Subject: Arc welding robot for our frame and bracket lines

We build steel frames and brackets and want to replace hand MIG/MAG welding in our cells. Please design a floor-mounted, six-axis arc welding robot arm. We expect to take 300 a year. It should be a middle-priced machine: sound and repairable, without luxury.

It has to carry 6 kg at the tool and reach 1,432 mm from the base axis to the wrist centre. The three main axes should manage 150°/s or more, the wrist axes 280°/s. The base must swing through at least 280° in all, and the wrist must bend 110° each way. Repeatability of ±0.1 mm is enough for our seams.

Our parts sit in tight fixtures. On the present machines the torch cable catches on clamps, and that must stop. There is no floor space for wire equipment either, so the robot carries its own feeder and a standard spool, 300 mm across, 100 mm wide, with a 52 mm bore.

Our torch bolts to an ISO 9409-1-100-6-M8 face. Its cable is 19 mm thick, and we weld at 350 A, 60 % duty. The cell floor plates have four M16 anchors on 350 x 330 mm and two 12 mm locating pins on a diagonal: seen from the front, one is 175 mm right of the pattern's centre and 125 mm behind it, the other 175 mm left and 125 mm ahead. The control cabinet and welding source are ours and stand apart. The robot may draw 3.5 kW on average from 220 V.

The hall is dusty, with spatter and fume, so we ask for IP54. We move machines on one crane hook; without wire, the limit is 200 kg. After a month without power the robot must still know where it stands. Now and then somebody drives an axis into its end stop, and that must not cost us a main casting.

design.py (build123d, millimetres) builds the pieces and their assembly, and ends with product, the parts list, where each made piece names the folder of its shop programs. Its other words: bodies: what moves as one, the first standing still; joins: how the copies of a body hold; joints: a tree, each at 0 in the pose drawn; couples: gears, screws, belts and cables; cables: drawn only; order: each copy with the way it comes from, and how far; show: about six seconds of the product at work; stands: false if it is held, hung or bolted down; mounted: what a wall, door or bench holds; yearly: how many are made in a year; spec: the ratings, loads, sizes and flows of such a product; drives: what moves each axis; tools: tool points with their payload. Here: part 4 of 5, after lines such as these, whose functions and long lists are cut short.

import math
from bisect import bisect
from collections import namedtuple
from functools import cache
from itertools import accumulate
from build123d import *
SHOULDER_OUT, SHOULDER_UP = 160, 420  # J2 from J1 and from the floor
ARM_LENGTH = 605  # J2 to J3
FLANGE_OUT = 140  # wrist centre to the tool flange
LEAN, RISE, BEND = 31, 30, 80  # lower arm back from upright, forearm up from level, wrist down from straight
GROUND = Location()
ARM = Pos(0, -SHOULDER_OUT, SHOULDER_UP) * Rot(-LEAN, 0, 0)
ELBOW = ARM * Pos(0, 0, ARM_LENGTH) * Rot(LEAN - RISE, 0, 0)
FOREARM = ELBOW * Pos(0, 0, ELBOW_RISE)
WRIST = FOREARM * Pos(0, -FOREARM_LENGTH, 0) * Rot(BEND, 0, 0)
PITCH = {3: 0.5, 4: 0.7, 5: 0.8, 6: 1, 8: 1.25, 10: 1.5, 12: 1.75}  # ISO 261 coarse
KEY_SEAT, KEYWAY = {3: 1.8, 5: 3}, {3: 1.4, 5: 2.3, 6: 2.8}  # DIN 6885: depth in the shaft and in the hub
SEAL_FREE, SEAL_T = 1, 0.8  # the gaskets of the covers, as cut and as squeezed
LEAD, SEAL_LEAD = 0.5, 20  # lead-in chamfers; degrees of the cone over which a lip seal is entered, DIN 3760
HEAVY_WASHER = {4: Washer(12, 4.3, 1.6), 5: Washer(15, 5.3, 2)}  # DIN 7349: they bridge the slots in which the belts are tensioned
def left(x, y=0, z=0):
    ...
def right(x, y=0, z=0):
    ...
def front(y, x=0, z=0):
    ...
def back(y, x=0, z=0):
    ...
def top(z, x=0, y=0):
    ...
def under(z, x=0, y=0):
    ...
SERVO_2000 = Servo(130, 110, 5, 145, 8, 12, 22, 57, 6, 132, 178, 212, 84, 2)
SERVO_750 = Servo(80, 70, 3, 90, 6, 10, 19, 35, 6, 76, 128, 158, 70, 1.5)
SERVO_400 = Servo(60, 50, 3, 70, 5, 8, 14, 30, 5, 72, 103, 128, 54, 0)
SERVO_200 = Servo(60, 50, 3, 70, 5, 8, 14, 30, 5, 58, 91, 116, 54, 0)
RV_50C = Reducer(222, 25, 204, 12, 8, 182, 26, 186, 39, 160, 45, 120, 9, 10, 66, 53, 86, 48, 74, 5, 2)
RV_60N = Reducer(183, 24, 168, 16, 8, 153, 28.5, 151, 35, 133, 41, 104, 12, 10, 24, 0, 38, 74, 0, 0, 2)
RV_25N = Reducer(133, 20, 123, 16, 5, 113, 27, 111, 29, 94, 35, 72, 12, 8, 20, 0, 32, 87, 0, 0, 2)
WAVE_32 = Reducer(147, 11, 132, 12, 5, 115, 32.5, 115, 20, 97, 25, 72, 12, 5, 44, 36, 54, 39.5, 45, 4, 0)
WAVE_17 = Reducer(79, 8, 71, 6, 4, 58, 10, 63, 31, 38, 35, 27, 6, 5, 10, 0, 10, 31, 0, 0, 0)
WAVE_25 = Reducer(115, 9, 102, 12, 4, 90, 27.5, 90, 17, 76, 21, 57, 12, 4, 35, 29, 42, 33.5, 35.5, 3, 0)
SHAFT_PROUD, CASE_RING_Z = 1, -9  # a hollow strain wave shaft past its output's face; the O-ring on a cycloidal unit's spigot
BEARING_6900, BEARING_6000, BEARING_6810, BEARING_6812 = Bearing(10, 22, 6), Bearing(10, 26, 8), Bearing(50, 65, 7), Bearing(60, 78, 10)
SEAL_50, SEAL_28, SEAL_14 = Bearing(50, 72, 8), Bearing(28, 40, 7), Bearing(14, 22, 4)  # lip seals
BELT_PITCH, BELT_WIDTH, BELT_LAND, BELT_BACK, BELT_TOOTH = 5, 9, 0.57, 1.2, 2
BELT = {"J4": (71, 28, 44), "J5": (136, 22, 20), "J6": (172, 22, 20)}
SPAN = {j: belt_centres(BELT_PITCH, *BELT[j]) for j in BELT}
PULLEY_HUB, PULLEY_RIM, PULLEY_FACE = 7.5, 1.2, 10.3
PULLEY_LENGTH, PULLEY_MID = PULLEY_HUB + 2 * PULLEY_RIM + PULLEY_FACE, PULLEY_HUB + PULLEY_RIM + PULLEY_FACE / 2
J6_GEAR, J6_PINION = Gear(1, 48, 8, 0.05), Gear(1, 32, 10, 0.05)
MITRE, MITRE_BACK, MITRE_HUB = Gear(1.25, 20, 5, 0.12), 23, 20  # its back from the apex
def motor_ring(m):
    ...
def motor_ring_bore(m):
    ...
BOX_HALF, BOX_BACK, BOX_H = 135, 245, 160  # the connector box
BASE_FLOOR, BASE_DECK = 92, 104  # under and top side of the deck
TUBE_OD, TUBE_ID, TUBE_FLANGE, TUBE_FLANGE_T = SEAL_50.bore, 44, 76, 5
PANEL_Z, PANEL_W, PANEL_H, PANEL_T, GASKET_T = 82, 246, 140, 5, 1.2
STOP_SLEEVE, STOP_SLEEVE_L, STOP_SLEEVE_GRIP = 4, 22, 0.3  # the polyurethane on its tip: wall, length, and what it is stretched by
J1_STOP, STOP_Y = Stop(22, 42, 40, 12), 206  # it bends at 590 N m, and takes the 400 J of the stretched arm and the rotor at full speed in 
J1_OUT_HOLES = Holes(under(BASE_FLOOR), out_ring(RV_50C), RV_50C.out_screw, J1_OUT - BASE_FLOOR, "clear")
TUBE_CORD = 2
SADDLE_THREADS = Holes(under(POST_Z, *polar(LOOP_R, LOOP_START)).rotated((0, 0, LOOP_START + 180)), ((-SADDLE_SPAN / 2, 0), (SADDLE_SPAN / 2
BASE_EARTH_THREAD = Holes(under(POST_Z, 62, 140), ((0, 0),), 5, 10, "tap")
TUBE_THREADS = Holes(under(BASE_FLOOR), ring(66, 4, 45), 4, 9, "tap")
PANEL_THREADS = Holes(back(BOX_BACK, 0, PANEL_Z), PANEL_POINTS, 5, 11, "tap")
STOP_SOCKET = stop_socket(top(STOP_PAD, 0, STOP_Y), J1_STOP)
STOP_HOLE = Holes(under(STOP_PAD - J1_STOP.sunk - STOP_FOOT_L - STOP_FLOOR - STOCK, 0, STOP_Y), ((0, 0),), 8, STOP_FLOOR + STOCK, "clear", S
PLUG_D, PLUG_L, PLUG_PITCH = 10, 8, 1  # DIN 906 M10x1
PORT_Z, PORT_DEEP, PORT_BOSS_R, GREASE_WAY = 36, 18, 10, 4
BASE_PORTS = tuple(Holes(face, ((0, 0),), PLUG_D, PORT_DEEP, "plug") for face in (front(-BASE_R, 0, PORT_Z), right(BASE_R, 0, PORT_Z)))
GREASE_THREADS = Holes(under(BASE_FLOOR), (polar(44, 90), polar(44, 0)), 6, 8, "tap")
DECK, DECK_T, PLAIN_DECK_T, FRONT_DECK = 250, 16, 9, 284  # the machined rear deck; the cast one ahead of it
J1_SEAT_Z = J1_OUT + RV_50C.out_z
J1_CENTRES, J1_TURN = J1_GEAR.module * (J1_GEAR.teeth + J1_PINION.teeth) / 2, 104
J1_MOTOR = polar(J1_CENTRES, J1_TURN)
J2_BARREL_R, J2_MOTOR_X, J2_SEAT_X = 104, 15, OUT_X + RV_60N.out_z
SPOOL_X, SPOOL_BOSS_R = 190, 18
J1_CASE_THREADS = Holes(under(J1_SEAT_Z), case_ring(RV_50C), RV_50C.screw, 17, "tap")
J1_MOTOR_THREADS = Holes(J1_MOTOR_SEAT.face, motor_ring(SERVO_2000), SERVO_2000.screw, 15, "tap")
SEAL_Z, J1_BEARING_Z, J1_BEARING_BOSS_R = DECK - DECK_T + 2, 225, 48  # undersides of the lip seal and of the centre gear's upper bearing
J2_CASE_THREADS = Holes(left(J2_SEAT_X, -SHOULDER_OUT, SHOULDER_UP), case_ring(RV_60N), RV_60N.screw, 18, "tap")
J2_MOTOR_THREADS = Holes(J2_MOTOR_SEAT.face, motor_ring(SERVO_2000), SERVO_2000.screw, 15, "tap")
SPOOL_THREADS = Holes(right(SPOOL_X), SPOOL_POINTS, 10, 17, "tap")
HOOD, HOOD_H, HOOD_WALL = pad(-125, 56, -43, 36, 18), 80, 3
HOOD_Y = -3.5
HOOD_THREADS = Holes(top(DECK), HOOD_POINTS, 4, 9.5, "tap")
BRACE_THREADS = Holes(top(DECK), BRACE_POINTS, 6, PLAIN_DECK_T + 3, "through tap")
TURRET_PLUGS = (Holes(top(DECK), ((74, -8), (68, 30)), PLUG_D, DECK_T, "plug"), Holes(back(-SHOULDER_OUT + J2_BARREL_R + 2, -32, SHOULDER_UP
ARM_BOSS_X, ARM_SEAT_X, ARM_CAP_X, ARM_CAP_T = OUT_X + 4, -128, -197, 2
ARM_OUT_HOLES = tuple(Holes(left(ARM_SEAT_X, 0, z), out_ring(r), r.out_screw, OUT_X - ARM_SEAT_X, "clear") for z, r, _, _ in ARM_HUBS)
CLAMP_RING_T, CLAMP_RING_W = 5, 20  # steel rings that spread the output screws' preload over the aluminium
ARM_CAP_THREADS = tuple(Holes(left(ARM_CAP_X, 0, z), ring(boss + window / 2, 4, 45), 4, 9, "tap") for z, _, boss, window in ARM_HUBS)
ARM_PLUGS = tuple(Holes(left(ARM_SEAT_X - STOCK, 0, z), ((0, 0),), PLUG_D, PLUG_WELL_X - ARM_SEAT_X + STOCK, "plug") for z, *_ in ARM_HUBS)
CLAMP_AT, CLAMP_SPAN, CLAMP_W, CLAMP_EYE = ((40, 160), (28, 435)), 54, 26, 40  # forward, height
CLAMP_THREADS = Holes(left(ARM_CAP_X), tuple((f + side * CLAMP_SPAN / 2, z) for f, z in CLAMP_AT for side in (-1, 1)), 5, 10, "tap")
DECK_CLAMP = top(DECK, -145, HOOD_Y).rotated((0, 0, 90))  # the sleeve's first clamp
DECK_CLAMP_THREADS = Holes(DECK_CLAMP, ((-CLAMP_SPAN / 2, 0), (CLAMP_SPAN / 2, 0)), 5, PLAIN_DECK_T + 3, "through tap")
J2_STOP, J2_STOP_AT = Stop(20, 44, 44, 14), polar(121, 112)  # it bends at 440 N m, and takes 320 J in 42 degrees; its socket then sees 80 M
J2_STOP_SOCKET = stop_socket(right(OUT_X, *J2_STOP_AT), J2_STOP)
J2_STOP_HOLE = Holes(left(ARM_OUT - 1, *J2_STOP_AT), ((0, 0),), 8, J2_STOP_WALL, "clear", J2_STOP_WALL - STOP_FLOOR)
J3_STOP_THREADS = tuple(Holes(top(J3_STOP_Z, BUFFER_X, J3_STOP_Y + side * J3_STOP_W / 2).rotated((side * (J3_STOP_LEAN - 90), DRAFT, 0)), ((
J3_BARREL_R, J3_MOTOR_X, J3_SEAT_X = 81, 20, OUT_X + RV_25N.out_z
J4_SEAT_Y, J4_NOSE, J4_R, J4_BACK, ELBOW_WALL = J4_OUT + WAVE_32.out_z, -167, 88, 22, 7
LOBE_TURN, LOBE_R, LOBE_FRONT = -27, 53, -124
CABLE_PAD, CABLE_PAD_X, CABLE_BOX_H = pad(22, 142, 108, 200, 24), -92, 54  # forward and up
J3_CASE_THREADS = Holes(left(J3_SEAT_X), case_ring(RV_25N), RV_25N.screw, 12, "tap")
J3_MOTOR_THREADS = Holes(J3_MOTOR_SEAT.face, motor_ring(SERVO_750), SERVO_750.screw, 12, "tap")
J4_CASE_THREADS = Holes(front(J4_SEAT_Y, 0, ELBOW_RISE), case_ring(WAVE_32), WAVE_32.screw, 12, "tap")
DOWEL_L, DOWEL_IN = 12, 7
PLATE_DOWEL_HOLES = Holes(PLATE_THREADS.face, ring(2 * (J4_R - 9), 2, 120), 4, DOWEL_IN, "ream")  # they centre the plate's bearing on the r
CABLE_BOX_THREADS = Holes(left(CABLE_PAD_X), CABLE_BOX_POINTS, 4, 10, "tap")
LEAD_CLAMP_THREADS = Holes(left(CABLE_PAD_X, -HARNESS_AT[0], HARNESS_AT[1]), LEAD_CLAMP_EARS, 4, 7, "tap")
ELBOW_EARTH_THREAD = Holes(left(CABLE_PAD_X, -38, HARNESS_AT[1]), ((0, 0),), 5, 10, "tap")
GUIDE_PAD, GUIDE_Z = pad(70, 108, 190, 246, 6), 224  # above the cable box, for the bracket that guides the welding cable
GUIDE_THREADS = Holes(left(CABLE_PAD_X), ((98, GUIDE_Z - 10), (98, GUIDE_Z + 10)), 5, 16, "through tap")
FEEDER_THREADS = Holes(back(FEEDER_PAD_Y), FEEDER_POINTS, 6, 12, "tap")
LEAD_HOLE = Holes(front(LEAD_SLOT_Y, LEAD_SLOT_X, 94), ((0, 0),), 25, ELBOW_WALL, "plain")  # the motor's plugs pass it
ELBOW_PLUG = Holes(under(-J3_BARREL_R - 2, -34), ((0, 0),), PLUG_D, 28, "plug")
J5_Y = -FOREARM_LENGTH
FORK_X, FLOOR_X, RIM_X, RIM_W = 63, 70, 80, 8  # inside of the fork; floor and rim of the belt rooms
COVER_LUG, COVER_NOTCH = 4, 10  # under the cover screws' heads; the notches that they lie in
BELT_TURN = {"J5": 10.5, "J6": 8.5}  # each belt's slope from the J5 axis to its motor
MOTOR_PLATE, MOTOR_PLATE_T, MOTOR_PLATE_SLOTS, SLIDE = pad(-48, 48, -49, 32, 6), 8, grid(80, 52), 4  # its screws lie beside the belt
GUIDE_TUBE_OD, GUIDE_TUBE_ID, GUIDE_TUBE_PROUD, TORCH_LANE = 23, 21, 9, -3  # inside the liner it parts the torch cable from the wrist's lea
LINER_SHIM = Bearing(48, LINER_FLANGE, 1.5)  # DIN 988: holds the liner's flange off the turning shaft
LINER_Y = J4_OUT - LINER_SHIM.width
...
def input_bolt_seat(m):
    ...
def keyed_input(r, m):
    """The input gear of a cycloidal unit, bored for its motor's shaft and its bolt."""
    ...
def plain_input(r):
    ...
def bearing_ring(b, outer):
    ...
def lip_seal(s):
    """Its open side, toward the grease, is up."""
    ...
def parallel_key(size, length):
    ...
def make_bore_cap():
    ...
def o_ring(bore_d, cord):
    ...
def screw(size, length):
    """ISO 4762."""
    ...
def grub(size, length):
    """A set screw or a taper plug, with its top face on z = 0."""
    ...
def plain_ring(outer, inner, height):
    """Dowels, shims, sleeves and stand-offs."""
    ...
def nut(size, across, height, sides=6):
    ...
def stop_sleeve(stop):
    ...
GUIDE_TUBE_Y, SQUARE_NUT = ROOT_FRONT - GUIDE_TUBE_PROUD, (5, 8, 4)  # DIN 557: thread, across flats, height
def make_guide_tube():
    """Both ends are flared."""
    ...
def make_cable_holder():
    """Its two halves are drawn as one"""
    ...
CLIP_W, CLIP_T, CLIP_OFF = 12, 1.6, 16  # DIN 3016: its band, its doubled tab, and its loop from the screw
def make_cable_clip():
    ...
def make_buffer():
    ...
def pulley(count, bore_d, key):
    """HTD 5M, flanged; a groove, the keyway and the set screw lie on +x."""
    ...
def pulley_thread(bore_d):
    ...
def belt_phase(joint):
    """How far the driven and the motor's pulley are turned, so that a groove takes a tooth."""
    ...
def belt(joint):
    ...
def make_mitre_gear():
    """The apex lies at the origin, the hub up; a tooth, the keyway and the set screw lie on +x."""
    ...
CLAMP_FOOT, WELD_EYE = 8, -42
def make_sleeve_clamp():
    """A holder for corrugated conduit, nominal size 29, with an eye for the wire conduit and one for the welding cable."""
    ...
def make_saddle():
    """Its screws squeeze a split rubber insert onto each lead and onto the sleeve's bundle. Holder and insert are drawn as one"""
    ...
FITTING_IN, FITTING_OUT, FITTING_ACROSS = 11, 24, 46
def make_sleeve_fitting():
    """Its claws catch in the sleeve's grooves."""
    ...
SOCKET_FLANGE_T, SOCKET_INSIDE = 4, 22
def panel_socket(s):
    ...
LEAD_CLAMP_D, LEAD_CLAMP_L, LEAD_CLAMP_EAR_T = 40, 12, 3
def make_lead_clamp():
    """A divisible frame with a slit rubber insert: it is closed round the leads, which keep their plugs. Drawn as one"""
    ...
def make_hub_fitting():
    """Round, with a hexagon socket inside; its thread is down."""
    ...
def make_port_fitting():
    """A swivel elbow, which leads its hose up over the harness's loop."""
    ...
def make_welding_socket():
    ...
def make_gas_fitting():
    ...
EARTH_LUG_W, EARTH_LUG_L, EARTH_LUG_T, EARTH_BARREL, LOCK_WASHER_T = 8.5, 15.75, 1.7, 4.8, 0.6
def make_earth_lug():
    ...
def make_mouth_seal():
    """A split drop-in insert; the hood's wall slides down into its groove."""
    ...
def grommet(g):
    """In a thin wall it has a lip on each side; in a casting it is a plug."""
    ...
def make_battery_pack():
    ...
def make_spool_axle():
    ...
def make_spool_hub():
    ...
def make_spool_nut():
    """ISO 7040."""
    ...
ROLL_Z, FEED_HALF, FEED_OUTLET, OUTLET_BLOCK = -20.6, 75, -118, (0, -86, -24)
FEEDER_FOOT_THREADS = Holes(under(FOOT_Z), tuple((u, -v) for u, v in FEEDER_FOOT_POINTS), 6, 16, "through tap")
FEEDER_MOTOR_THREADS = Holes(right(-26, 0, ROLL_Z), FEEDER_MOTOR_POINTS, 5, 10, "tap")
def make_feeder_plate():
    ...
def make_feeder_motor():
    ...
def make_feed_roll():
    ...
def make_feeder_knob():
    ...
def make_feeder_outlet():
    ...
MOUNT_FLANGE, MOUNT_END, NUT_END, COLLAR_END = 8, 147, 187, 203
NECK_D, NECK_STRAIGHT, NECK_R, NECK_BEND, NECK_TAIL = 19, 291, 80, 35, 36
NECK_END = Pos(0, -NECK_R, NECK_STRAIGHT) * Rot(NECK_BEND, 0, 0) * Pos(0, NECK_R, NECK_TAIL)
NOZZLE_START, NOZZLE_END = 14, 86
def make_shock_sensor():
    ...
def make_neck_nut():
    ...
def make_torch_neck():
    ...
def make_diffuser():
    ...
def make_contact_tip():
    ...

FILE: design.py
def make_nozzle():
    with BuildPart() as nozzle:
        revolved([(8, NOZZLE_START), (11.5, NOZZLE_START), (11.5, 40), (11, 41), (11, NOZZLE_END - 8), (10, NOZZLE_END), (8, NOZZLE_END), (9, 38), (8, 36)])
    return nozzle.part


# ================================================================ where everything lies
def at(frame, face, turn=0):
    return frame * Location(face) * Rot(0, 0, turn)


FLIP = Rot(180, 0, 0)
PANEL = at(GROUND, back(BOX_BACK + GASKET_T, 0, PANEL_Z))
BOARD = PANEL * Pos(*BOARD_AT, PANEL_T - STANDOFF[1]) * FLIP
HATCH_AT = PANEL * Pos(*BATTERY_AT, PANEL_T + SEAL_T)
BATTERY = HATCH_AT * FLIP
EARTHS = (PANEL * Pos(*EARTH_AT) * FLIP, at(GROUND, BASE_EARTH_THREAD.face, 90), at(ELBOW, ELBOW_EARTH_THREAD.face, 180))  # on the panel, the base and the elbow; their toothed washers bite to bare metal
J1_TUBE_AT = at(GROUND, top(BASE_FLOOR))
J1_UNIT, J1_GEAR_AT = at(GROUND, under(J1_SEAT_Z)), at(GROUND, top(J1_SEAT_Z + RV_50C.hub_z), J1_TURN)
J2_UNIT, J2_OUTPUT = at(GROUND, left(J2_SEAT_X, -SHOULDER_OUT, SHOULDER_UP)), at(ARM, left(J2_SEAT_X))
J3_UNIT, J3_OUTPUT = at(ELBOW, left(J3_SEAT_X)), at(ARM, left(J3_SEAT_X, 0, ARM_LENGTH))
J4_UNIT = at(FOREARM, front(J4_SEAT_Y))
J5_UNIT, J5_OUTPUT = at(FOREARM, right(J5_OUT_X - WAVE_17.out_z, J5_Y)), at(WRIST, right(J5_OUT_X - WAVE_17.out_z))
J6_UNIT, J6_SEAT = at(WRIST, front(J6_SEAT_Y)), at(WRIST, front(WRIST_END))
J4_PLATE = at(FOREARM, back(J4_BACK))

# Each belt's frame lies at the driven pulley's axis and the motor pulley's inner end, with x toward the motor.
BELT_AT = {"J4": J4_PLATE * Pos(0, 0, PLATE_T + 0.5) * Rot(0, 0, 180 - LOBE_TURN),
           "J5": at(FOREARM, left(PULLEY_MID - BELT_X, J5_Y), 180 - BELT_TURN["J5"]), "J6": at(FOREARM, right(BELT_X - PULLEY_MID, J5_Y), BELT_TURN["J6"])}
PHASE = {j: belt_phase(j) for j in BELT}
MOTOR_PULLEY = {j: BELT_AT[j] * Pos(SPAN[j], 0, 0) * Rot(0, 0, PHASE[j][1]) for j in BELT}
DRIVEN_PULLEY = {j: BELT_AT[j] * Rot(0, 0, PHASE[j][0]) for j in BELT}
for j in MOTOR_FACE:  # at the wrist the teeth lie inboard, next to the bearing
    DRIVEN_PULLEY[j] *= Pos(0, 0, 2 * PULLEY_MID) * FLIP
PULLEY_OUT = {"J4": PLATE_T + 0.5, "J5": BELT_X - PULLEY_MID - FLOOR_X, "J6": BELT_X - PULLEY_MID - FLOOR_X}  # from the motor's flange
SERVO = {"J1": SERVO_2000, "J2": SERVO_2000, "J3": SERVO_750, "J4": SERVO_400, "J5": SERVO_200, "J6": SERVO_400}
MOTOR = {"J1": at(GROUND, under(DECK, *J1_MOTOR), -90), "J2": at(GROUND, left(J2_MOTOR_X, -SHOULDER_OUT, SHOULDER_UP), 90), "J3": at(ELBOW, left(J3_MOTOR_X), 180),
         **{j: BELT_AT[j] * Pos(SPAN[j], 0, -PULLEY_OUT[j]) * Rot(0, 0, turn) for j, turn in zip(BELT, (180 - J4_MOTOR_TURN, 0, 180))}}
ROTOR = {**MOTOR, "J1": at(GROUND, under(DECK, *J1_MOTOR), -J1_TURN), **{j: MOTOR_PULLEY[j] * Pos(0, 0, -PULLEY_OUT[j]) for j in BELT}}
J4_SHAFT_AT = DRIVEN_PULLEY["J4"] * Pos(0, 0, -J4_JOURNAL - PLATE_T - 0.5)
J4_ADAPTER_AT = J4_SHAFT_AT * Pos(0, 0, -ADAPTER_T)
J4_INPUT = J4_ADAPTER_AT * FLIP * Pos(0, 0, WAVE_32.hub_z)
J5_INPUT = DRIVEN_PULLEY["J5"] * Pos(0, 0, BELT_X + PULLEY_MID + J5_OUT_X - WAVE_17.out_z)
TRUNNION_AT, CROSS_AT = at(WRIST, right(0)), DRIVEN_PULLEY["J6"] * FLIP * Pos(0, 0, -CROSS_END)
MESH = BELT_TURN["J6"] + PHASE["J6"][0] - BEND - 180 / MITRE.teeth  # how far the cross shaft stands past a gap facing a tooth
CARTRIDGE_AT = at(WRIST, front(0, J6_CENTRES))
PINION_AT = CARTRIDGE_AT * Rot(0, 0, -MESH)
J6_INPUT = J6_UNIT * Rot(0, 0, (MESH * J6_PINION.teeth + 180) / J6_GEAR.teeth)
J6_GEAR_AT = J6_INPUT * Pos(0, 0, -WAVE_25.hub_z) * FLIP
MITRES = (CROSS_AT * Pos(0, 0, J6_CENTRES), PINION_AT)
TOOL_FLANGE_AT, TORCH = at(WRIST, front(J6_OUT_Y)), at(WRIST, front(-FLANGE_OUT))
TIP = TORCH * NECK_END
FEEDER = ELBOW * FEEDER_AT
SPOOL_PLATE_AT = at(GROUND, right(SPOOL_X))
SPOOL = SPOOL_PLATE_AT * Pos(*SPOOL_AT, SPOOL_T)
HOOD_AT, BOX_AT, J4_COVER_AT = at(GROUND, top(DECK + SEAL_T)), at(ELBOW, left(CABLE_PAD_X - SEAL_T)), J4_PLATE * Pos(0, 0, PLATE_T + SEAL_T)
UNDER_SEAL = Pos(0, 0, -SEAL_T)
MOUTH_AT = at(HOOD_AT, left(HOOD[2][0] - HOOD[2][2], HOOD_Y)) * Rot(-MOULD_DRAFT, 0, 0)
LEAD_CLAMP, GUIDE_AT = at(ELBOW, LEAD_CLAMP_THREADS.face), at(ELBOW, left(CABLE_PAD_X, -GUIDE_BEND, GUIDE_Z), 180)
HOLDER_AT, CLIP_AT = at(GUIDE_AT, HOLDER_THREADS.face), at(J4_PLATE, CLIP_THREAD.face.offset(1))
GUIDE_TUBE_AT, J1_BEARING_AT = at(FOREARM, back(GUIDE_TUBE_Y, 0, TORCH_LANE)), at(GROUND, top(J1_BEARING_Z))
STOP_AT = {"J1": at(GROUND, STOP_SOCKET.face.offset(-J1_STOP.sunk)), "J2": at(ARM, J2_STOP_SOCKET.face.offset(-J2_STOP.sunk))}
J5_STOP_PLACE = at(FOREARM, right(J5_STOP_BACK + J5_STOP_FOOT_L, *J5_STOP_AT))
CLAMPS = [at(ARM, left(ARM_CAP_X, -f, z)) for f, z in CLAMP_AT] + [at(GROUND, DECK_CLAMP)]
HOOD_GROMMET_AT, FITTING_AT, BELT_GUARD_AT = at(HOOD_AT, HOOD_LEADS), at(BOX_AT, BOX_WAY.face), J4_PLATE * Pos(0, 0, PLATE_T + BELT_GUARD_Z)
CROSS_BEARINGS_AT = [TRUNNION_AT * Pos(0, 0, x) for x in CROSS_BEARINGS]
PINION_BEARINGS_AT = [CARTRIDGE_AT * Pos(0, 0, z) for z in PINION_BEARINGS]
KEYS = {"Mitre key": ((CROSS_AT, CROSS_KEYS[0]), (PINION_AT, MITRE_KEY)), "Pulley key": ((J5_INPUT, J5_KEY), (CROSS_AT, CROSS_KEYS[1])), "J4 key": ((J4_SHAFT_AT, J4_KEY),)}


def on(frame, holes, grip=0):
    """A place at each hole of a pattern, so far above its face."""
    return [frame * Location(holes.face) * Pos(u, v, grip - holes.sink) for u, v in holes.points]


HOSE_ENDS = (on(GROUND, GREASE_THREADS), [at(GROUND, behind(port.face, PORT_DEEP)) for port in BASE_PORTS])  # the fittings under the hub, and those behind the ports
PLATE_DOWELS_AT, TOOL_DOWEL_AT = on(ELBOW, PLATE_DOWEL_HOLES, -DOWEL_IN), on(TOOL_FLANGE_AT, TOOL_DOWEL_HOLE, -TOOL_DOWEL_HOLE.depth)[0]
J4_WASHERS = [MOTOR["J4"] * Pos(u, v, PLATE_T) for u, v in motor_ring(SERVO_400)]

PLATE_WASHERS = [place for holes in MOTOR_PLATE_THREADS.values() for place in on(FOREARM, holes, MOTOR_PLATE_T)]


def behind_flange(joint):
    """On the flats at a motor's corners."""
    return [MOTOR[joint] * Pos(u, v, -SERVO[joint].flange) * FLIP for u, v in motor_ring(SERVO[joint])]


# ISO 4762 screws: size, length, body, and where their heads bear. Those of the drives and stops are class 12.9; all but the covers' and the earth's are set with medium threadlocker, as the set screws are.
SCREWS = {
    "Panel screw": (5, 16, "base", on(GROUND, PANEL_THREADS, GASKET_T + PANEL_T)),
    "Socket screw": (4, 8, "base", on(PANEL, SOCKET_THREADS, SOCKET_FLANGE_T)),
    "Earth screw": (5, 8, "base", [EARTHS[0] * Pos(0, 0, LOCK_WASHER_T + EARTH_LUG_T)]),
    "Base earth screw": (5, 10, "base", [EARTHS[1] * Pos(0, 0, LOCK_WASHER_T + EARTH_LUG_T)]),
    "Saddle screw": (5, 16, "base", on(GROUND, SADDLE_THREADS, CLAMP_FOOT)),
    "Board screw": (3, 8, "base", [BOARD * Pos(u, v, BOARD_T) for u, v in BOARD_POINTS]),
    "Battery screw": (3, 8, "base", [BATTERY * Pos(u, v, 3) for u, v in BATTERY_POINTS]),
    "Hatch screw": (4, 10, "base", on(PANEL, HATCH_THREADS, SEAL_T + PANEL_T)),
    "J1 stop screw": (8, 25, "base", on(GROUND, STOP_HOLE)),
    "J1 output screw": (10, 35, "base", on(GROUND, J1_OUT_HOLES)),
    "J1 tube screw": (4, 12, "base", on(GROUND, TUBE_THREADS, TUBE_FLANGE_T)),
    "J1 case screw": (8, 40, "turret", on(GROUND, J1_CASE_THREADS, RV_50C.flange)),
    "J1 gear screw": (5, 20, "J1 input", on(J1_GEAR_AT, J1_GEAR_HOLES)),
    "J1 pinion screw": (6, 16, "J1 rotor", [ROTOR["J1"] * Pos(0, 0, PINION_END + END_WASHER.outside[0][1])]),
    "J1 motor screw": (8, 25, "turret", on(GROUND, J1_MOTOR_THREADS, SERVO_2000.flange)),
    "J2 case screw": (8, 40, "turret", on(GROUND, J2_CASE_THREADS, RV_60N.flange)),
    "J2 motor screw": (8, 25, "turret", on(GROUND, J2_MOTOR_THREADS, SERVO_2000.flange)),
    "J2 input screw": (6, INPUT_BOLT[SERVO_2000], "J2 rotor", [J2_UNIT * Pos(0, 0, input_bolt_seat(SERVO_2000))]),
    "J3 input screw": (6, INPUT_BOLT[SERVO_750], "J3 rotor", [J3_UNIT * Pos(0, 0, input_bolt_seat(SERVO_750))]),
    "Hood screw": (4, 12, "turret", on(GROUND, HOOD_THREADS, SEAL_T + LUG_T)),
    "Deck clamp screw": (5, 16, "turret", on(GROUND, DECK_CLAMP_THREADS, CLAMP_FOOT)),
    "Spool plate screw": (10, 20, "turret", on(GROUND, SPOOL_THREADS, SPOOL_T)),
    "Brace foot screw": (6, 12, "turret", on(GROUND, BRACE_THREADS, BRACE_T)),
    "Brace screw": (6, 10, "turret", [SPOOL_PLATE_AT * Pos(u, v, -BRACE_T) * FLIP for u, v in BRACE_BOLTS]),
    "Guard screw": (5, 10, "turret", on(SPOOL_PLATE_AT, GUARD_THREADS, GUARD_T)),
    "J2 output screw": (10, 40, "lower arm", on(ARM, ARM_OUT_HOLES[0], CLAMP_RING_T)),
    "J3 output screw": (8, 35, "lower arm", on(ARM, ARM_OUT_HOLES[1], CLAMP_RING_T)),
    "Cap screw": (4, 10, "lower arm", [place for holes in ARM_CAP_THREADS for place in on(ARM, holes, SEAL_T + ARM_CAP_T)]),
    "Clamp screw": (5, 16, "lower arm", on(ARM, CLAMP_THREADS, CLAMP_FOOT)),
    "J2 stop screw": (8, 25, "lower arm", on(ARM, J2_STOP_HOLE)),
    "J3 case screw": (5, 30, "elbow", on(ELBOW, J3_CASE_THREADS, RV_25N.flange)),
    "J3 motor screw": (6, 20, "elbow", on(ELBOW, J3_MOTOR_THREADS, SERVO_750.flange)),
    "J4 case screw": (5, 20, "elbow", on(ELBOW, J4_CASE_THREADS, WAVE_32.flange)),
    "J4 adapter screw": (4, 10, "J4 input", on(J4_ADAPTER_AT, J4_ADAPTER_HOLES)),
    "J4 shaft screw": (4, 12, "J4 input", on(J4_SHAFT_AT, J4_SHAFT_HOLES)),
    "J4 plate screw": (5, 16, "elbow", on(J4_PLATE, PLATE_HOLES)),
    "J4 motor screw": (5, 25, "elbow", [place * Pos(0, 0, HEAVY_WASHER[5].thickness) for place in J4_WASHERS]),  # into square nuts, which the flats of the motor keep from turning
    "Belt guard screw": (4, 35, "elbow", on(J4_PLATE, BELT_GUARD_THREADS, BELT_GUARD_Z + BELT_GUARD_T)),
    "J4 cover screw": (4, 12, "elbow", on(J4_PLATE, J4_COVER_THREADS, SEAL_T + LUG_T)),
    "Cable box screw": (4, 12, "elbow", on(ELBOW, CABLE_BOX_THREADS, SEAL_T + LUG_T)),
    "Lead clamp screw": (4, 8, "elbow", on(ELBOW, LEAD_CLAMP_THREADS, LEAD_CLAMP_EAR_T)),
    "Guide screw": (5, 16, "elbow", on(ELBOW, GUIDE_THREADS, GUIDE_T)),
    "Holder screw": (5, 30, "elbow", on(GUIDE_AT, HOLDER_THREADS, HOLDER_H - HOLDER_SUNK)),
    "Clip screw": (5, 10, "elbow", [CLIP_AT * Pos(0, 0, CLIP_T)]),
    "Elbow earth screw": (5, 10, "elbow", [EARTHS[2] * Pos(0, 0, LOCK_WASHER_T + EARTH_LUG_T)]),
    "Bracket screw": (6, 16, "elbow", on(ELBOW, FEEDER_THREADS, SHELF_T)),
    "Feeder screw": (6, 20, "elbow", on(FEEDER, FEEDER_FOOT_THREADS, SHELF_T)),
    "Feeder motor screw": (5, 25, "elbow", on(FEEDER, FEEDER_MOTOR_THREADS, 18)),
    "J4 output screw": (5, 20, "forearm", on(FOREARM, ROOT_HOLES)),
    "J5 case screw": (4, 14, "forearm", on(FOREARM, J5_CASE_THREADS, WAVE_17.flange)),
    **{f"{j} motor screw": (5, 16, "forearm", behind_flange(j)) for j in MOTOR_FACE},
    **{f"{j} plate screw": (4, 16, "forearm", on(FOREARM, holes, MOTOR_PLATE_T + HEAVY_WASHER[4].thickness)) for j, holes in MOTOR_PLATE_THREADS.items()},
    "Right cover screw": (4, 12, "forearm", on(FOREARM, COVER_THREADS[0], SEAL_T + COVER_LUG)),
    "Left cover screw": (4, 12, "forearm", on(FOREARM, COVER_THREADS[1], SEAL_T + COVER_LUG)),
    "J5 output screw": (5, 20, "wrist", on(WRIST, J5_OUT_HOLES)),
    "Trunnion screw": (4, 30, "wrist", on(TRUNNION_AT, TRUNNION_HOLES)),
    "Cartridge screw": (4, 10, "wrist", on(CARTRIDGE_AT, CARTRIDGE_HOLES)),
    "J6 seat screw": (5, 30, "wrist", on(J6_SEAT, J6_SEAT_HOLES)),
    "J6 case screw": (4, 16, "wrist", on(J6_SEAT, J6_CASE_THREADS, WAVE_25.flange)),
    "J6 gear screw": (3, 12, "J6 input", on(J6_GEAR_AT, J6_GEAR_HOLES)),
    "Flange screw": (4, 10, "flange", on(TOOL_FLANGE_AT, FLANGE_HOLES)),
    "Torch screw": (8, 25, "flange", on(TOOL_FLANGE_AT, TOOL_THREADS, MOUNT_FLANGE)),
}


def key_top(key):
    return key.shaft / 2 - KEY_SEAT[key.size] + key.size


MOTOR_KEY_TOP = SERVO_200.shaft / 2 + key_height(SERVO_200)
# ISO 4026 set screws, which hold each hub on its key: size, length, body, place
GRUBS = {
    **{f"{j} motor set screw": (4, 4, f"{j} rotor", at(MOTOR_PULLEY[j], right(MOTOR_KEY_TOP + 4, 0, PULLEY_HUB / 2))) for j in BELT},
    **{f"{j} pulley set screw": (4, 5, carrier, at(DRIVEN_PULLEY[j], right(key_top(key) + 5, 0, PULLEY_HUB / 2))) for j, carrier, key in zip(BELT, ("J4 input", "J5 input", "J6 cross shaft"), (J4_KEY, J5_KEY, CROSS_KEYS[1]))},
    "Cross mitre set screw": (4, 4, "J6 cross shaft", at(MITRES[0], right(key_top(MITRE_KEY) + 4, 0, MITRE_SCREW))),
    "Pinion mitre set screw": (4, 4, "J6 pinion", at(MITRES[1], right(key_top(MITRE_KEY) + 4, 0, MITRE_SCREW))),
}
PLUGS = [("base", on(GROUND, h, -1)[0]) for h in BASE_PORTS] + [("turret", place) for h, sunk in zip(TURRET_PLUGS, (0, -3)) for place in on(GROUND, h, sunk)]
PLUGS += [("lower arm", on(ARM, h)[0]) for h in ARM_PLUGS] + [("elbow", on(ELBOW, ELBOW_PLUG, -2)[0])] + [("wrist", on(WRIST, h, -sunk)[0]) for h, sunk in zip(WRIST_PLUGS, (6, 6))]
PLUGS += [("forearm", place) for h in FOREARM_PLUGS for place in on(FOREARM, h)]


def screws(name):
    size, length, _, places = SCREWS[name]
    return [place * screw(size, length) for place in places]


def set_screw(name):
    size, length, _, place = GRUBS[name]
    return place * grub(size, length)


def keys(name):
    return [shaft * Pos(key_floor(key).origin.X, 0, key.middle) * parallel_key(key.size, key.length) for shaft, key in KEYS[name]]


def motor_seal(joint):
    m = SERVO[joint]
    return MOTOR[joint] * Pos(0, 0, 0.4 * m.cord) * o_ring(motor_ring_bore(m), m.cord)


def case_seal(place, r):
    return place * Pos(0, 0, CASE_RING_Z) * o_ring(case_ring_bore(r), r.cord)


def output_seal(place, r):
    return place * Pos(0, 0, r.out_z - 0.4 * r.cord) * o_ring(output_ring_bore(r), r.cord)


if __name__ == "__main__":
    side_gasket, sleeve_clamp, buffer, motor_plate = make_cover_gasket(), make_sleeve_clamp(), make_buffer(), make_motor_plate()
    small_outer, small_inner, cross_outer, cross_inner = (bearing_ring(b, outer) for b in (BEARING_6900, BEARING_6000) for outer in (True, False))
    hub_fitting, port_fitting = make_hub_fitting(), make_port_fitting()
    assembly = Compound(children=[
        GROUND * make_base(),  # Base-1
        at(GROUND, back(BOX_BACK, 0, PANEL_Z)) * make_panel_gasket(),  # Panel gasket-1
        PANEL * make_connector_panel(),  # Connector panel-1
        PANEL * Pos(*POWER.at, PANEL_T) * panel_socket(POWER),  # Panel socket-1
        PANEL * Pos(*SIGNAL.at, PANEL_T) * panel_socket(SIGNAL),  # Signal socket-1
        PANEL * Pos(*WELD_AT, PANEL_T) * make_welding_socket(),  # Welding socket-1
        PANEL * Pos(*WELD_AT) * FLIP * nut(WELD_D, 32, 6),  # Welding socket nut-1
        PANEL * Pos(*GAS_AT, PANEL_T) * make_gas_fitting(),  # Gas fitting-1
        PANEL * Pos(*GAS_AT) * FLIP * nut(GAS_D, 17, 5),  # Gas fitting nut-1
        *[place * FLIP * plain_ring(STANDOFF[0], 3, STANDOFF[1]) for place in on(PANEL, STANDOFF_HOLES)],  # Stand-off
        BOARD * make_battery_board(),  # Battery board-1
        BATTERY * make_battery_pack(),  # Battery pack-1
        HATCH_AT * make_battery_hatch(),  # Battery hatch-1
        HATCH_AT * UNDER_SEAL * make_hatch_gasket(),  # Hatch gasket-1
        *[place * plain_ring(10, 5.3, LOCK_WASHER_T) for place in EARTHS],  # Earth lock washer
        *[place * Pos(0, 0, LOCK_WASHER_T) * make_earth_lug() for place in EARTHS],  # Earth lug
        at(GROUND, SADDLE_THREADS.face) * make_saddle(),  # Saddle-1
        STOP_AT["J1"] * make_j1_stop(),  # J1 stop-1
        STOP_AT["J1"] * Pos(0, 0, J1_STOP.free - STOP_SLEEVE_L) * stop_sleeve(J1_STOP),  # J1 stop sleeve-1
        *[place * grub(PLUG_D, PLUG_L) for _, place in PLUGS],  # Plug
        *[place * hub_fitting for place in HOSE_ENDS[0]],  # Hub fitting
        *[place * port_fitting for place in HOSE_ENDS[1]],  # Port fitting
        *screws("Panel screw"),  # Panel screw
        *screws("Socket screw"),  # Socket screw
        *screws("Earth screw"),  # Earth screw
        *screws("Base earth screw"),  # Base earth screw
        *screws("Saddle screw"),  # Saddle screw
        *screws("Board screw"),  # Board screw
        *screws("Battery screw"),  # Battery screw
        *screws("Hatch screw"),  # Hatch screw
        *screws("J1 stop screw"),  # J1 stop screw
        GROUND * make_turret(),  # Turret-1
        J1_UNIT * reducer_case(RV_50C),  # J1 reducer case-1
        J1_UNIT * reducer_output(RV_50C),  # J1 reducer output-1
        J1_UNIT * Rot(0, 0, -J1_TURN) * hollow_input(RV_50C),  # J1 reducer input-1
        case_seal(J1_UNIT, RV_50C),  # J1 case O-ring-1
        output_seal(J1_UNIT, RV_50C),  # J1 output O-ring-1
        J1_GEAR_AT * make_j1_gear(),  # J1 gear-1
        J1_BEARING_AT * bearing_ring(BEARING_6812, True),  # J1 bearing outer-1
        J1_BEARING_AT * bearing_ring(BEARING_6812, False),  # J1 bearing inner-1
        ROTOR["J1"] * make_j1_pinion(),  # J1 pinion-1
        ROTOR["J1"] * Pos(0, 0, PINION_END) * make_end_washer(),  # End washer-1
        MOTOR["J1"] * servo_stator(SERVO["J1"]),  # J1 stator-1
        ROTOR["J1"] * servo_rotor(SERVO["J1"]),  # J1 rotor-1
        MOTOR["J1"] * servo_brake(SERVO["J1"]),  # J1 brake-1
        MOTOR["J1"] * servo_encoder(SERVO["J1"]),  # J1 encoder-1
        motor_seal("J1"),  # J1 motor O-ring-1
        J1_TUBE_AT * make_j1_cable_tube(),  # J1 cable tube-1
        J1_TUBE_AT * Pos(0, 0, 0.4 * TUBE_CORD) * o_ring(TUBE_OD, TUBE_CORD),  # J1 tube O-ring-1
        at(GROUND, under(SEAL_Z + SEAL_50.width)) * lip_seal(SEAL_50),  # J1 lip seal-1
        at(GROUND, top(DECK)) * make_j1_bush(),  # J1 bush-1
        HOOD_AT * make_turret_hood(),  # Turret hood-1
        HOOD_AT * UNDER_SEAL * make_hood_gasket(),  # Hood gasket-1
        MOUTH_AT * make_mouth_seal(),  # Mouth seal-1
        HOOD_GROMMET_AT * grommet(HOOD_GROMMET),  # Hood grommet-1
        *screws("J1 output screw"),  # J1 output screw
        *screws("J1 tube screw"),  # J1 tube screw
        *screws("J1 case screw"),  # J1 case screw
        *screws("J1 gear screw"),  # J1 gear screw
        *screws("J1 pinion screw"),  # J1 pinion screw
        *screws("J1 motor screw"),  # J1 motor screw
        *screws("Hood screw"),  # Hood screw
        *screws("Deck clamp screw"),  # Deck clamp screw
        SPOOL_PLATE_AT * make_spool_plate(),  # Spool plate-1
        GROUND * make_spool_brace(),  # Spool brace-1
        SPOOL * make_guard_disc(),  # Guard disc-1
        SPOOL * make_guard_band(),  # Guard band-1
        SPOOL * make_spool_axle(),  # Spool axle-1
        SPOOL * make_spool_hub(),  # Spool hub-1
        SPOOL_PLATE_AT * Pos(*SPOOL_AT) * FLIP * make_spool_nut(),  # Spool nut-1
        *screws("Spool plate screw"),  # Spool plate screw
        *screws("Brace foot screw"),  # Brace foot screw
        *screws("Brace screw"),  # Brace screw
        *screws("Guard screw"),  # Guard screw
        J2_UNIT * reducer_case(RV_60N),  # J2 reducer case-1
        J2_OUTPUT * reducer_output(RV_60N),  # J2 reducer output-1
        J2_UNIT * Rot(0, 0, 90) * keyed_input(RV_60N, SERVO_2000),  # J2 reducer input-1
        case_seal(J2_UNIT, RV_60N),  # J2 case O-ring-1
        output_seal(J2_OUTPUT, RV_60N),  # J2 output O-ring-1
        MOTOR["J2"] * servo_stator(SERVO["J2"]),  # J2 stator-1
        ROTOR["J2"] * servo_rotor(SERVO["J2"]),  # J2 rotor-1
        MOTOR["J2"] * servo_brake(SERVO["J2"]),  # J2 brake-1
        MOTOR["J2"] * servo_encoder(SERVO["J2"]),  # J2 encoder-1
        motor_seal("J2"),  # J2 motor O-ring-1
        ARM * make_lower_arm(),  # Lower arm-1
        at(ARM, ARM_OUT_HOLES[0].face) * make_j2_clamp_ring(),  # J2 clamp ring-1
        at(ARM, ARM_OUT_HOLES[1].face) * make_j3_clamp_ring(),  # J3 clamp ring-1
        at(ARM, ARM_CAP_THREADS[0].face) * make_shoulder_gasket(),  # Shoulder gasket-1
        at(ARM, ARM_CAP_THREADS[1].face) * make_elbow_gasket(),  # Elbow gasket-1
        at(ARM, ARM_CAP_THREADS[0].face.offset(SEAL_T)) * make_shoulder_cap(),  # Shoulder cap-1
        at(ARM, ARM_CAP_THREADS[1].face.offset(SEAL_T)) * make_elbow_cap(),  # Elbow cap-1
        *[place * sleeve_clamp for place in CLAMPS],  # Sleeve clamp
        STOP_AT["J2"] * make_j2_stop(),  # J2 stop-1
        STOP_AT["J2"] * Pos(0, 0, J2_STOP.free - STOP_SLEEVE_L) * stop_sleeve(J2_STOP),  # J2 stop sleeve-1
        *[at(ARM, holes.face) * buffer for holes in J3_STOP_THREADS],  # J3 buffer
        *screws("J2 case screw"),  # J2 case screw
        *screws("J2 motor screw"),  # J2 motor screw
        *screws("J2 input screw"),  # J2 input screw
        *screws("J2 output screw"),  # J2 output screw
        *screws("J3 output screw"),  # J3 output screw
        *screws("Cap screw"),  # Cap screw
        *screws("Clamp screw"),  # Clamp screw
        *screws("J2 stop screw"),  # J2 stop screw
        ELBOW * make_elbow_housing(),  # Elbow housing-1
        at(ELBOW, LEAD_HOLE.face) * grommet(J3_GROMMET),  # J3 grommet-1
        J3_UNIT * reducer_case(RV_25N),  # J3 reducer case-1
        J3_OUTPUT * reducer_output(RV_25N),  # J3 reducer output-1
        J3_UNIT * Rot(0, 0, 180) * keyed_input(RV_25N, SERVO_750),  # J3 reducer input-1
        case_seal(J3_UNIT, RV_25N),  # J3 case O-ring-1
        output_seal(J3_OUTPUT, RV_25N),  # J3 output O-ring-1
        MOTOR["J3"] * servo_stator(SERVO["J3"]),  # J3 stator-1
        ROTOR["J3"] * servo_rotor(SERVO["J3"]),  # J3 rotor-1
        MOTOR["J3"] * servo_brake(SERVO["J3"]),  # J3 brake-1
        MOTOR["J3"] * servo_encoder(SERVO["J3"]),  # J3 encoder-1
        motor_seal("J3"),  # J3 motor O-ring-1

        BOX_AT * make_cable_box(),  # Cable box-1
        BOX_AT * UNDER_SEAL * make_box_gasket(),  # Box gasket-1
        LEAD_CLAMP * make_lead_clamp(),  # Lead clamp-1
        *screws("Lead clamp screw"),  # Lead clamp screw
        GUIDE_AT * make_cable_guide(),  # Cable guide-1
        HOLDER_AT * make_cable_holder(),  # Cable holder-1
        CLIP_AT * make_cable_clip(),  # Cable clip-1
        CLIP_AT * FLIP * plain_ring(10, 5.3, 1),  # Clip washer-1
        *screws("Guide screw"),  # Guide screw
        *screws("Holder screw"),  # Holder screw
        *screws("Clip screw"),  # Clip screw
        *screws("Elbow earth screw"),  # Elbow earth screw
        FITTING_AT * make_sleeve_fitting(),  # Sleeve fitting-1
        FITTING_AT * Pos(0, 0, -HOOD_WALL) * FLIP * nut(FITTING_D, FITTING_ACROSS, 5),  # Sleeve fitting nut-1
        *screws("J3 case screw"),  # J3 case screw
        *screws("J3 motor screw"),  # J3 motor screw
        *screws("J3 input screw"),  # J3 input screw
        *screws("Cable box screw"),  # Cable box screw
        J4_UNIT * reducer_case(WAVE_32),  # J4 reducer case-1
        J4_UNIT * reducer_output(WAVE_32),  # J4 reducer output-1
        J4_INPUT * hollow_input(WAVE_32),  # J4 reducer input-1
        J4_ADAPTER_AT * make_j4_adapter(),  # J4 adapter-1
        J4_SHAFT_AT * make_j4_shaft(),  # J4 shaft-1
        *keys("J4 key"),  # J4 key
        at(FOREARM, back(LINER_Y)) * make_j4_liner(),  # J4 liner-1
        at(FOREARM, back(LINER_Y)) * plain_ring(LINER_SHIM.od - 0.1, LINER_SHIM.bore, LINER_SHIM.width),  # Liner shim-1
        GUIDE_TUBE_AT * make_guide_tube(),  # Guide tube-1
        J4_PLATE * make_j4_plate(),  # J4 plate-1
        J4_PLATE * bearing_ring(BEARING_6810, True),  # J4 bearing outer-1
        J4_PLATE * bearing_ring(BEARING_6810, False),  # J4 bearing inner-1
        MOTOR["J4"] * servo_stator(SERVO["J4"]),  # J4 stator-1
        ROTOR["J4"] * servo_rotor(SERVO["J4"]),  # J4 rotor-1
        MOTOR["J4"] * servo_brake(SERVO["J4"]),  # J4 brake-1
        MOTOR["J4"] * servo_encoder(SERVO["J4"]),  # J4 encoder-1
        MOTOR_PULLEY["J4"] * pulley(BELT["J4"][1], SERVO["J4"].shaft, SERVO["J4"].key),  # J4 motor pulley-1
        DRIVEN_PULLEY["J4"] * pulley(BELT["J4"][2], J4_PULLEY_BORE, J4_KEY.size),  # J4 pulley-1
        BELT_AT["J4"] * Pos(0, 0, PULLEY_MID) * belt("J4"),  # J4 belt-1
        set_screw("J4 motor set screw"),  # J4 motor set screw-1
        set_screw("J4 pulley set screw"),  # J4 pulley set screw-1
        J4_COVER_AT * make_j4_cover(),  # J4 cover-1
        J4_COVER_AT * UNDER_SEAL * make_j4_gasket(),  # J4 gasket-1
        at(J4_COVER_AT, J4_COVER_WAYS[0].face) * grommet(TORCH_GROMMET),  # Torch grommet-1
        at(J4_COVER_AT, J4_COVER_WAYS[1].face) * grommet(FEEDER_GROMMET),  # Feeder grommet-1
        BELT_GUARD_AT * make_j4_belt_guard(),  # J4 belt guard-1
        *[place * plain_ring(8, 4.3, BELT_GUARD_Z) for place in on(J4_PLATE, BELT_GUARD_THREADS)],  # Spacer
        *screws("Belt guard screw"),  # Belt guard screw
        *screws("J4 adapter screw"),  # J4 adapter screw
        *screws("J4 case screw"),  # J4 case screw
        *screws("J4 shaft screw"),  # J4 shaft screw
        *screws("J4 plate screw"),  # J4 plate screw
        *screws("J4 motor screw"),  # J4 motor screw
        *[place * plain_ring(*HEAVY_WASHER[5]) for place in J4_WASHERS],  # J4 motor washer
        *[place * nut(*SQUARE_NUT, 4) for place in behind_flange("J4")],  # J4 motor nut
        *screws("J4 cover screw"),  # J4 cover screw
        ELBOW * make_feeder_bracket(),  # Feeder bracket-1
        FEEDER * make_feeder_plate(),  # Feeder plate-1
        FEEDER * make_feeder_motor(),  # Feeder motor-1
        FEEDER * make_feeder_knob(),  # Feeder knob-1
        FEEDER * make_feeder_outlet(),  # Feeder outlet-1
        at(FEEDER, right(0, 0, ROLL_Z)) * make_feed_roll(),  # Feed roll-1
        *screws("Bracket screw"),  # Bracket screw
        *screws("Feeder screw"),  # Feeder screw
        *screws("Feeder motor screw"),  # Feeder motor screw
        FOREARM * make_forearm(),  # Forearm-1
        J5_STOP_PLACE * make_j5_stop(),  # J5 stop-1
        at(FOREARM, ROOT_HOLES.face) * grommet(FOREARM_GROMMET),  # Forearm grommet-1
        FOREARM * Pos(SEAL_T, 0, 0) * make_right_cover(),  # Right cover-1
        FOREARM * Pos(-SEAL_T, 0, 0) * make_left_cover(),  # Left cover-1
        *[at(FOREARM, right(x)) * side_gasket for x in (RIM_X, -RIM_X - SEAL_FREE)],  # Cover gasket
        *[at(FOREARM, face) * motor_plate for face in MOTOR_FACE.values()],  # Motor plate
        *[place * plain_ring(*HEAVY_WASHER[4]) for place in PLATE_WASHERS],  # Plate washer
        *screws("J4 output screw"),  # J4 output screw
        *screws("Right cover screw"),  # Right cover screw
        *screws("Left cover screw"),  # Left cover screw
        J5_UNIT * reducer_case(WAVE_17),  # J5 reducer case-1
        J5_OUTPUT * reducer_output(WAVE_17),  # J5 reducer output-1
        J5_INPUT * plain_input(WAVE_17),  # J5 reducer input-1
        MOTOR["J5"] * servo_stator(SERVO["J5"]),  # J5 stator-1
        ROTOR["J5"] * servo_rotor(SERVO["J5"]),  # J5 rotor-1
        MOTOR["J5"] * servo_brake(SERVO["J5"]),  # J5 brake-1
        MOTOR["J5"] * servo_encoder(SERVO["J5"]),  # J5 encoder-1
        MOTOR_PULLEY["J5"] * pulley(BELT["J5"][1], SERVO["J5"].shaft, SERVO["J5"].key),  # J5 motor pulley-1
        DRIVEN_PULLEY["J5"] * pulley(BELT["J5"][2], WAVE_17.shaft, J5_KEY.size),  # J5 pulley-1
        BELT_AT["J5"] * Pos(0, 0, PULLEY_MID) * belt("J5"),  # J5 belt-1
        set_screw("J5 motor set screw"),  # J5 motor set screw-1
        set_screw("J5 pulley set screw"),  # J5 pulley set screw-1
        *screws("J5 case screw"),  # J5 case screw
        *screws("J5 output screw"),  # J5 output screw
        *screws("J5 motor screw"),  # J5 motor screw
        *screws("J5 plate screw"),  # J5 plate screw
        WRIST * make_wrist_body(),  # Wrist body-1
        TRUNNION_AT * make_trunnion(),  # Trunnion-1
        TRUNNION_AT * Pos(0, 0, SUPPORT_X) * bearing_ring(BEARING_6812, True),  # J5 bearing outer-1
        TRUNNION_AT * Pos(0, 0, SUPPORT_X) * bearing_ring(BEARING_6812, False),  # J5 bearing inner-1
        TRUNNION_AT * Pos(0, 0, WRIST_SLOT_X + LEAD) * make_bore_cap(),  # Bore cap-1
        *screws("Trunnion screw"),  # Trunnion screw
        MOTOR["J6"] * servo_stator(SERVO["J6"]),  # J6 stator-1
        ROTOR["J6"] * servo_rotor(SERVO["J6"]),  # J6 rotor-1
        MOTOR["J6"] * servo_brake(SERVO["J6"]),  # J6 brake-1
        MOTOR["J6"] * servo_encoder(SERVO["J6"]),  # J6 encoder-1
        MOTOR_PULLEY["J6"] * pulley(BELT["J6"][1], SERVO["J6"].shaft, SERVO["J6"].key),  # J6 motor pulley-1
        DRIVEN_PULLEY["J6"] * pulley(BELT["J6"][2], BEARING_6000.bore, CROSS_KEYS[1].size),  # J6 pulley-1
        BELT_AT["J6"] * Pos(0, 0, PULLEY_MID) * belt("J6"),  # J6 belt-1
        set_screw("J6 motor set screw"),  # J6 motor set screw-1
        set_screw("J6 pulley set screw"),  # J6 pulley set screw-1
        *screws("J6 motor screw"),  # J6 motor screw
        *screws("J6 plate screw"),  # J6 plate screw
        CROSS_AT * make_cross_shaft(),  # Cross shaft-1
        CARTRIDGE_AT * make_cartridge(),  # Cartridge-1
        PINION_AT * make_pinion_shaft(),  # Pinion shaft-1
        *[place * cross_outer for place in CROSS_BEARINGS_AT],  # Cross bearing outer
        *[place * cross_inner for place in CROSS_BEARINGS_AT],  # Cross bearing inner
        *[place * small_outer for place in PINION_BEARINGS_AT],  # Wrist bearing outer
        *[place * small_inner for place in PINION_BEARINGS_AT],  # Wrist bearing inner
        CROSS_BEARINGS_AT[0] * Pos(0, 0, BEARING_6000.width) * plain_ring(SEAL_14.bore, BEARING_6000.bore + 0.05, CROSS_SPACER),  # Cross spacer-1
        TRUNNION_AT * Pos(0, 0, CROSS_SEAL_BACK) * FLIP * lip_seal(SEAL_14),  # Cross lip seal-1
        PINION_BEARINGS_AT[0] * Pos(0, 0, BEARING_6900.width) * plain_ring(SHOULDER_D, BEARING_6900.bore + 0.1, PINION_SPACER),  # Pinion spacer-1
        *keys("Mitre key"),  # Mitre key
        *keys("Pulley key"),  # Pulley key
        *[place * plain_ring(SHOULDER_D, BEARING_6900.bore, SHIM_T) for place in (CROSS_AT * Pos(0, 0, NOSE_END), PINION_AT * Pos(0, 0, MITRE_BACK))],  # Shim
        *[place * make_mitre_gear() for place in MITRES],  # Mitre gear
        set_screw("Cross mitre set screw"),  # Cross mitre set screw-1
        set_screw("Pinion mitre set screw"),  # Pinion mitre set screw-1
        *screws("Cartridge screw"),  # Cartridge screw
        at(WRIST, front(GEAR_FLOOR + SEAL_28.width)) * lip_seal(SEAL_28),  # J6 lip seal-1
        J6_SEAT * make_j6_seat(),  # J6 seat-1
        *[place * plain_ring(4, 0, DOWEL_L) for place in on(WRIST, J6_DOWEL_HOLES, -DOWEL_IN) + PLATE_DOWELS_AT],  # Dowel
        TOOL_DOWEL_AT * plain_ring(TOOL_DOWEL_HOLE.size, 0, TOOL_DOWEL_L),  # Tool dowel-1
        J6_UNIT * reducer_case(WAVE_25),  # J6 reducer case-1
        J6_UNIT * reducer_output(WAVE_25),  # J6 reducer output-1
        J6_INPUT * hollow_input(WAVE_25),  # J6 reducer input-1
        J6_GEAR_AT * make_j6_gear(),  # J6 gear-1
        at(WRIST, back(WRIST_LINER_SUNK - FLANGE_OUT)) * make_j6_liner(),  # J6 liner-1
        TOOL_FLANGE_AT * make_tool_flange(),  # Tool flange-1
        *screws("J6 seat screw"),  # J6 seat screw
        *screws("J6 case screw"),  # J6 case screw
        *screws("J6 gear screw"),  # J6 gear screw
        *screws("Flange screw"),  # Flange screw
        TORCH * make_shock_sensor(),  # Shock sensor-1
        TORCH * make_neck_nut(),  # Neck nut-1
        TORCH * Pos(0, 0, NUT_END) * plain_ring(24, NECK_D, COLLAR_END - NUT_END),  # Neck collar-1
        TORCH * make_torch_neck(),  # Torch neck-1
        TIP * make_diffuser(),  # Diffuser-1
        TIP * make_contact_tip(),  # Contact tip-1
        TIP * make_nozzle(),  # Nozzle-1
        *screws("Torch screw"),  # Torch screw
    ])


# ================================================================ the product
WHITE, BLACK = "#f1f1ee paint", "#1c1c1e paint"


def xyz(place, *point):
    return [round(c, 3) for c in (place * Pos(*point) if point else place).position]


def way(place, *direction):
    """A direction of a frame; its z, if none is given."""
    return [round(c, 6) for c in (Vector((place * Pos(*(direction or (0, 0, 1)))).position) - place.position).normalized()]


def all_of(*names):
    """The copies of pieces that stand once, and of screws."""
    return [f"{name}-{k + 1}" for name in names for k in range(len(SCREWS[name][3]) if name in SCREWS else 1)]


def numbered(name, *numbers):
    return [f"{name}-{k}" for k in numbers]


def threads(*patterns, male=False):
    return [{"male": male, "d": h.size, "pitch": PITCH[h.size], "from": xyz(Location(h.face), u, v, 0), "to": xyz(Location(h.face), u, v, -h.depth)} for h in patterns for u, v in h.points]


def thread(male, d, pitch, z0, z1):
    return [{"male": male, "d": d, "pitch": pitch, "from": [0, 0, z0], "to": [0, 0, z1]}]


def made(name, material, finish):
    return {name: {"folder": name.lower().replace(" ", "_"), "material": material, "finish": finish}}


def bought(name, sold_as, material, finish, grams, **more):
    return {name: {"bought": sold_as, "material": material, "finish": finish, "grams": grams, **more}}


def servo_pieces(joint, rating, grams):
    m, sold_as = SERVO[joint], f"AC servo motor {rating}, {SERVO[joint].frame} frame, with 24 V spring brake and 17-bit absolute encoder" + ", oil seal on its shaft" * bool(SERVO[joint].cord)
    return (bought(f"{joint} stator", sold_as, "steel", "aluminium" if m is SERVO_750 else BLACK, round(0.58 * grams))
            | bought(f"{joint} rotor", sold_as, "steel", "bright steel", round(0.22 * grams), **({"threads": threads(shaft_thread(m))} if m.cord else {}))
            | bought(f"{joint} brake", sold_as, "steel", BLACK, round(0.16 * grams)) | bought(f"{joint} encoder", sold_as, "aluminium", BLACK, round(0.04 * grams)))


def reducer_pieces(joint, r, sold_as, *grams):
    return (bought(f"{joint} reducer case", sold_as, "alloy steel", "blackened steel", grams[0]) | bought(f"{joint} reducer output", sold_as, "bearing steel", "bright steel", grams[1], threads=threads(output_threads(r)))
            | bought(f"{joint} reducer input", sold_as, "case-hardened steel", "bright steel", grams[2], **({"threads": threads(hub_threads(r))} if r.bore else {})))


def belt_pieces(joint, driven_bore):
    count, *sizes = BELT[joint]
    pieces = bought(f"{joint} belt", f"timing belt HTD 5M, {BELT_WIDTH} wide, endless, {count * BELT_PITCH} long, {count} teeth", "rubber", "black rubber", round(count * 0.19), flexible=True)
    for name, n, bore_d in zip(("motor pulley", "pulley"), sizes, (SERVO[joint].shaft, driven_bore)):
        pieces |= bought(f"{joint} {name}", f"timing pulley HTD 5M, {n} teeth, {BELT_WIDTH} mm belt, bore {bore_d} with keyway", "aluminium 6061", "aluminium", round(n * 2.2), threads=threads(pulley_thread(bore_d)))
    return pieces


def bearing_pieces(name, sold_as, grams):
    return bought(f"{name} outer", sold_as, "bearing steel", "bright steel", round(0.65 * grams)) | bought(f"{name} inner", sold_as, "bearing steel", "bright steel", round(0.35 * grams))


FEEDER_UNIT, FEED_MOTOR_UNIT = "wire drive plate with pressure lever, gas valve and torch connector, insulating", "wire feed gear motor 24 V 60 W with 40 mm roll, 1 to 18 m/min"
TORCH_UNIT, SPOOL_UNIT = "air-cooled robot MIG torch 350 A, 35 degree neck, with insulated shock sensor and swivel for its cable", "wire spool hub 50 mm with drag brake"
BRIGHT_SCREWS = ("Torch screw", "J2 motor screw", "J2 stop screw")
PIECES = (
    made("Base", "cast iron", BLACK) | made("Turret", "ductile iron", WHITE)
    | {k: v for name in ("Lower arm", "Elbow housing", "Forearm", "Wrist body") for k, v in made(name, "aluminium A356-T6", WHITE).items()}
    | {k: v for name in ("Right cover", "Left cover") for k, v in made(name, "aluminium A356", WHITE).items()}
    | {k: v for name in ("Turret hood", "Cable box", "J4 cover") for k, v in made(name, "PC-ABS V0", "#f1f1ee plastic").items()}
    | {k: v for name in ("Shoulder cap", "Elbow cap", "Spool plate") for k, v in made(name, "mild steel S235", WHITE).items()}
    | {k: v for name in ("Connector panel", "Battery hatch", "Spool brace", "Cable guide") for k, v in made(name, "mild steel S235", BLACK).items()}
    | {k: v for name in ("Motor plate", "J1 cable tube", "J4 adapter", "J4 shaft", "Cartridge") for k, v in made(name, "aluminium 6061-T6", "aluminium").items()}
    | {k: v for name in ("J1 gear", "J1 pinion", "J6 gear", "Pinion shaft") for k, v in made(name, "case-hardening steel 16MnCr5", "bright steel").items()}
    | {k: v for name in ("Cross shaft", "Trunnion", "End washer", "Tool flange") for k, v in made(name, "steel C45", "blackened steel").items()}
    | made("J1 stop", "mild steel S235", "blackened steel") | made("J2 stop", "mild steel S235", "zinc steel") | made("J5 stop", "mild steel S235", "zinc steel") | made("J4 plate", "aluminium 6061-T6", WHITE) | made("J6 seat", "aluminium 6061-T6", WHITE) | made("Feeder bracket", "structural steel S355", BLACK)
    | made("J1 bush", "acetal (POM)", "black plastic") | made("J4 liner", "acetal (POM)", "black plastic") | made("J6 liner", "aluminium 6061-T6", "#4a4a4c anodised")
    | {k: v for name in ("J2 clamp ring", "J3 clamp ring") for k, v in made(name, "structural steel S355", "blackened steel").items()}
    | {k: v for name in ("Panel", "Hatch", "Hood", "Shoulder", "Elbow", "Box", "J4", "Cover") for k, v in made(f"{name} gasket", "rubber NBR", "black rubber").items()}
    | made("Guard disc", "PC", "#d4d4d2 plastic") | made("Guard band", "PC", "clear") | made("J4 belt guard", "PC", "clear") | made("Battery board", "FR4", "green")
    | servo_pieces("J1", "220 V 2 kW 6.4 N m", 8400) | servo_pieces("J2", "220 V 2 kW 6.4 N m", 8400) | servo_pieces("J3", "220 V 750 W 2.4 N m", 3100)
    | servo_pieces("J4", "220 V 400 W 1.27 N m", 1700) | servo_pieces("J5", "220 V 200 W 0.64 N m", 1300) | servo_pieces("J6", "220 V 400 W 1.27 N m", 1700)
    | reducer_pieces("J1", RV_50C, "cycloidal reducer, hollow unit 50C with its standard centre gear and lower bearing, 32.54 to 1, 490 N m", 7000, 6500, 1100) | reducer_pieces("J2", RV_60N, "cycloidal reducer 60N with input gear, 121 to 1, 600 N m", 3800, 4700, 400)
    | reducer_pieces("J3", RV_25N, "cycloidal reducer 25N with input gear, 126 to 1, 245 N m", 1650, 1850, 300) | reducer_pieces("J4", WAVE_32, "hollow strain wave reducer with output pilot, size 32, ratio 50, 76 N m", 3060, 900, 400)
    | reducer_pieces("J5", WAVE_17, "strain wave reducer, unit 17 with input shaft, 80 to 1, 22 N m", 520, 190, 40) | reducer_pieces("J6", WAVE_25, "hollow strain wave reducer with output pilot, size 25, ratio 30, 27 N m", 1428, 420, 200)
    | belt_pieces("J4", J4_PULLEY_BORE) | belt_pieces("J5", WAVE_17.shaft) | belt_pieces("J6", BEARING_6000.bore)
    | bearing_pieces("J1 bearing", "thin section ball bearing 6812 C3, open, 60 x 78 x 10", 100)
    | bearing_pieces("J4 bearing", "thin section ball bearing 6810-2RS C3, 50 x 65 x 7", 52) | bearing_pieces("J5 bearing", "thin section ball bearing 6812-2RS C3, 60 x 78 x 10", 104)
    | bearing_pieces("Cross bearing", "ball bearing 6000-2RS C3, 10 x 26 x 8", 19) | bearing_pieces("Wrist bearing", "ball bearing 6900 C3, open, 10 x 22 x 6", 10)
    | bought("Cross spacer", f"hardened and ground seal sleeve with rounded edges, bore 10.05, outside {SEAL_14.bore}, {CROSS_SPACER} long", "bearing steel", "bright steel", 4.7)
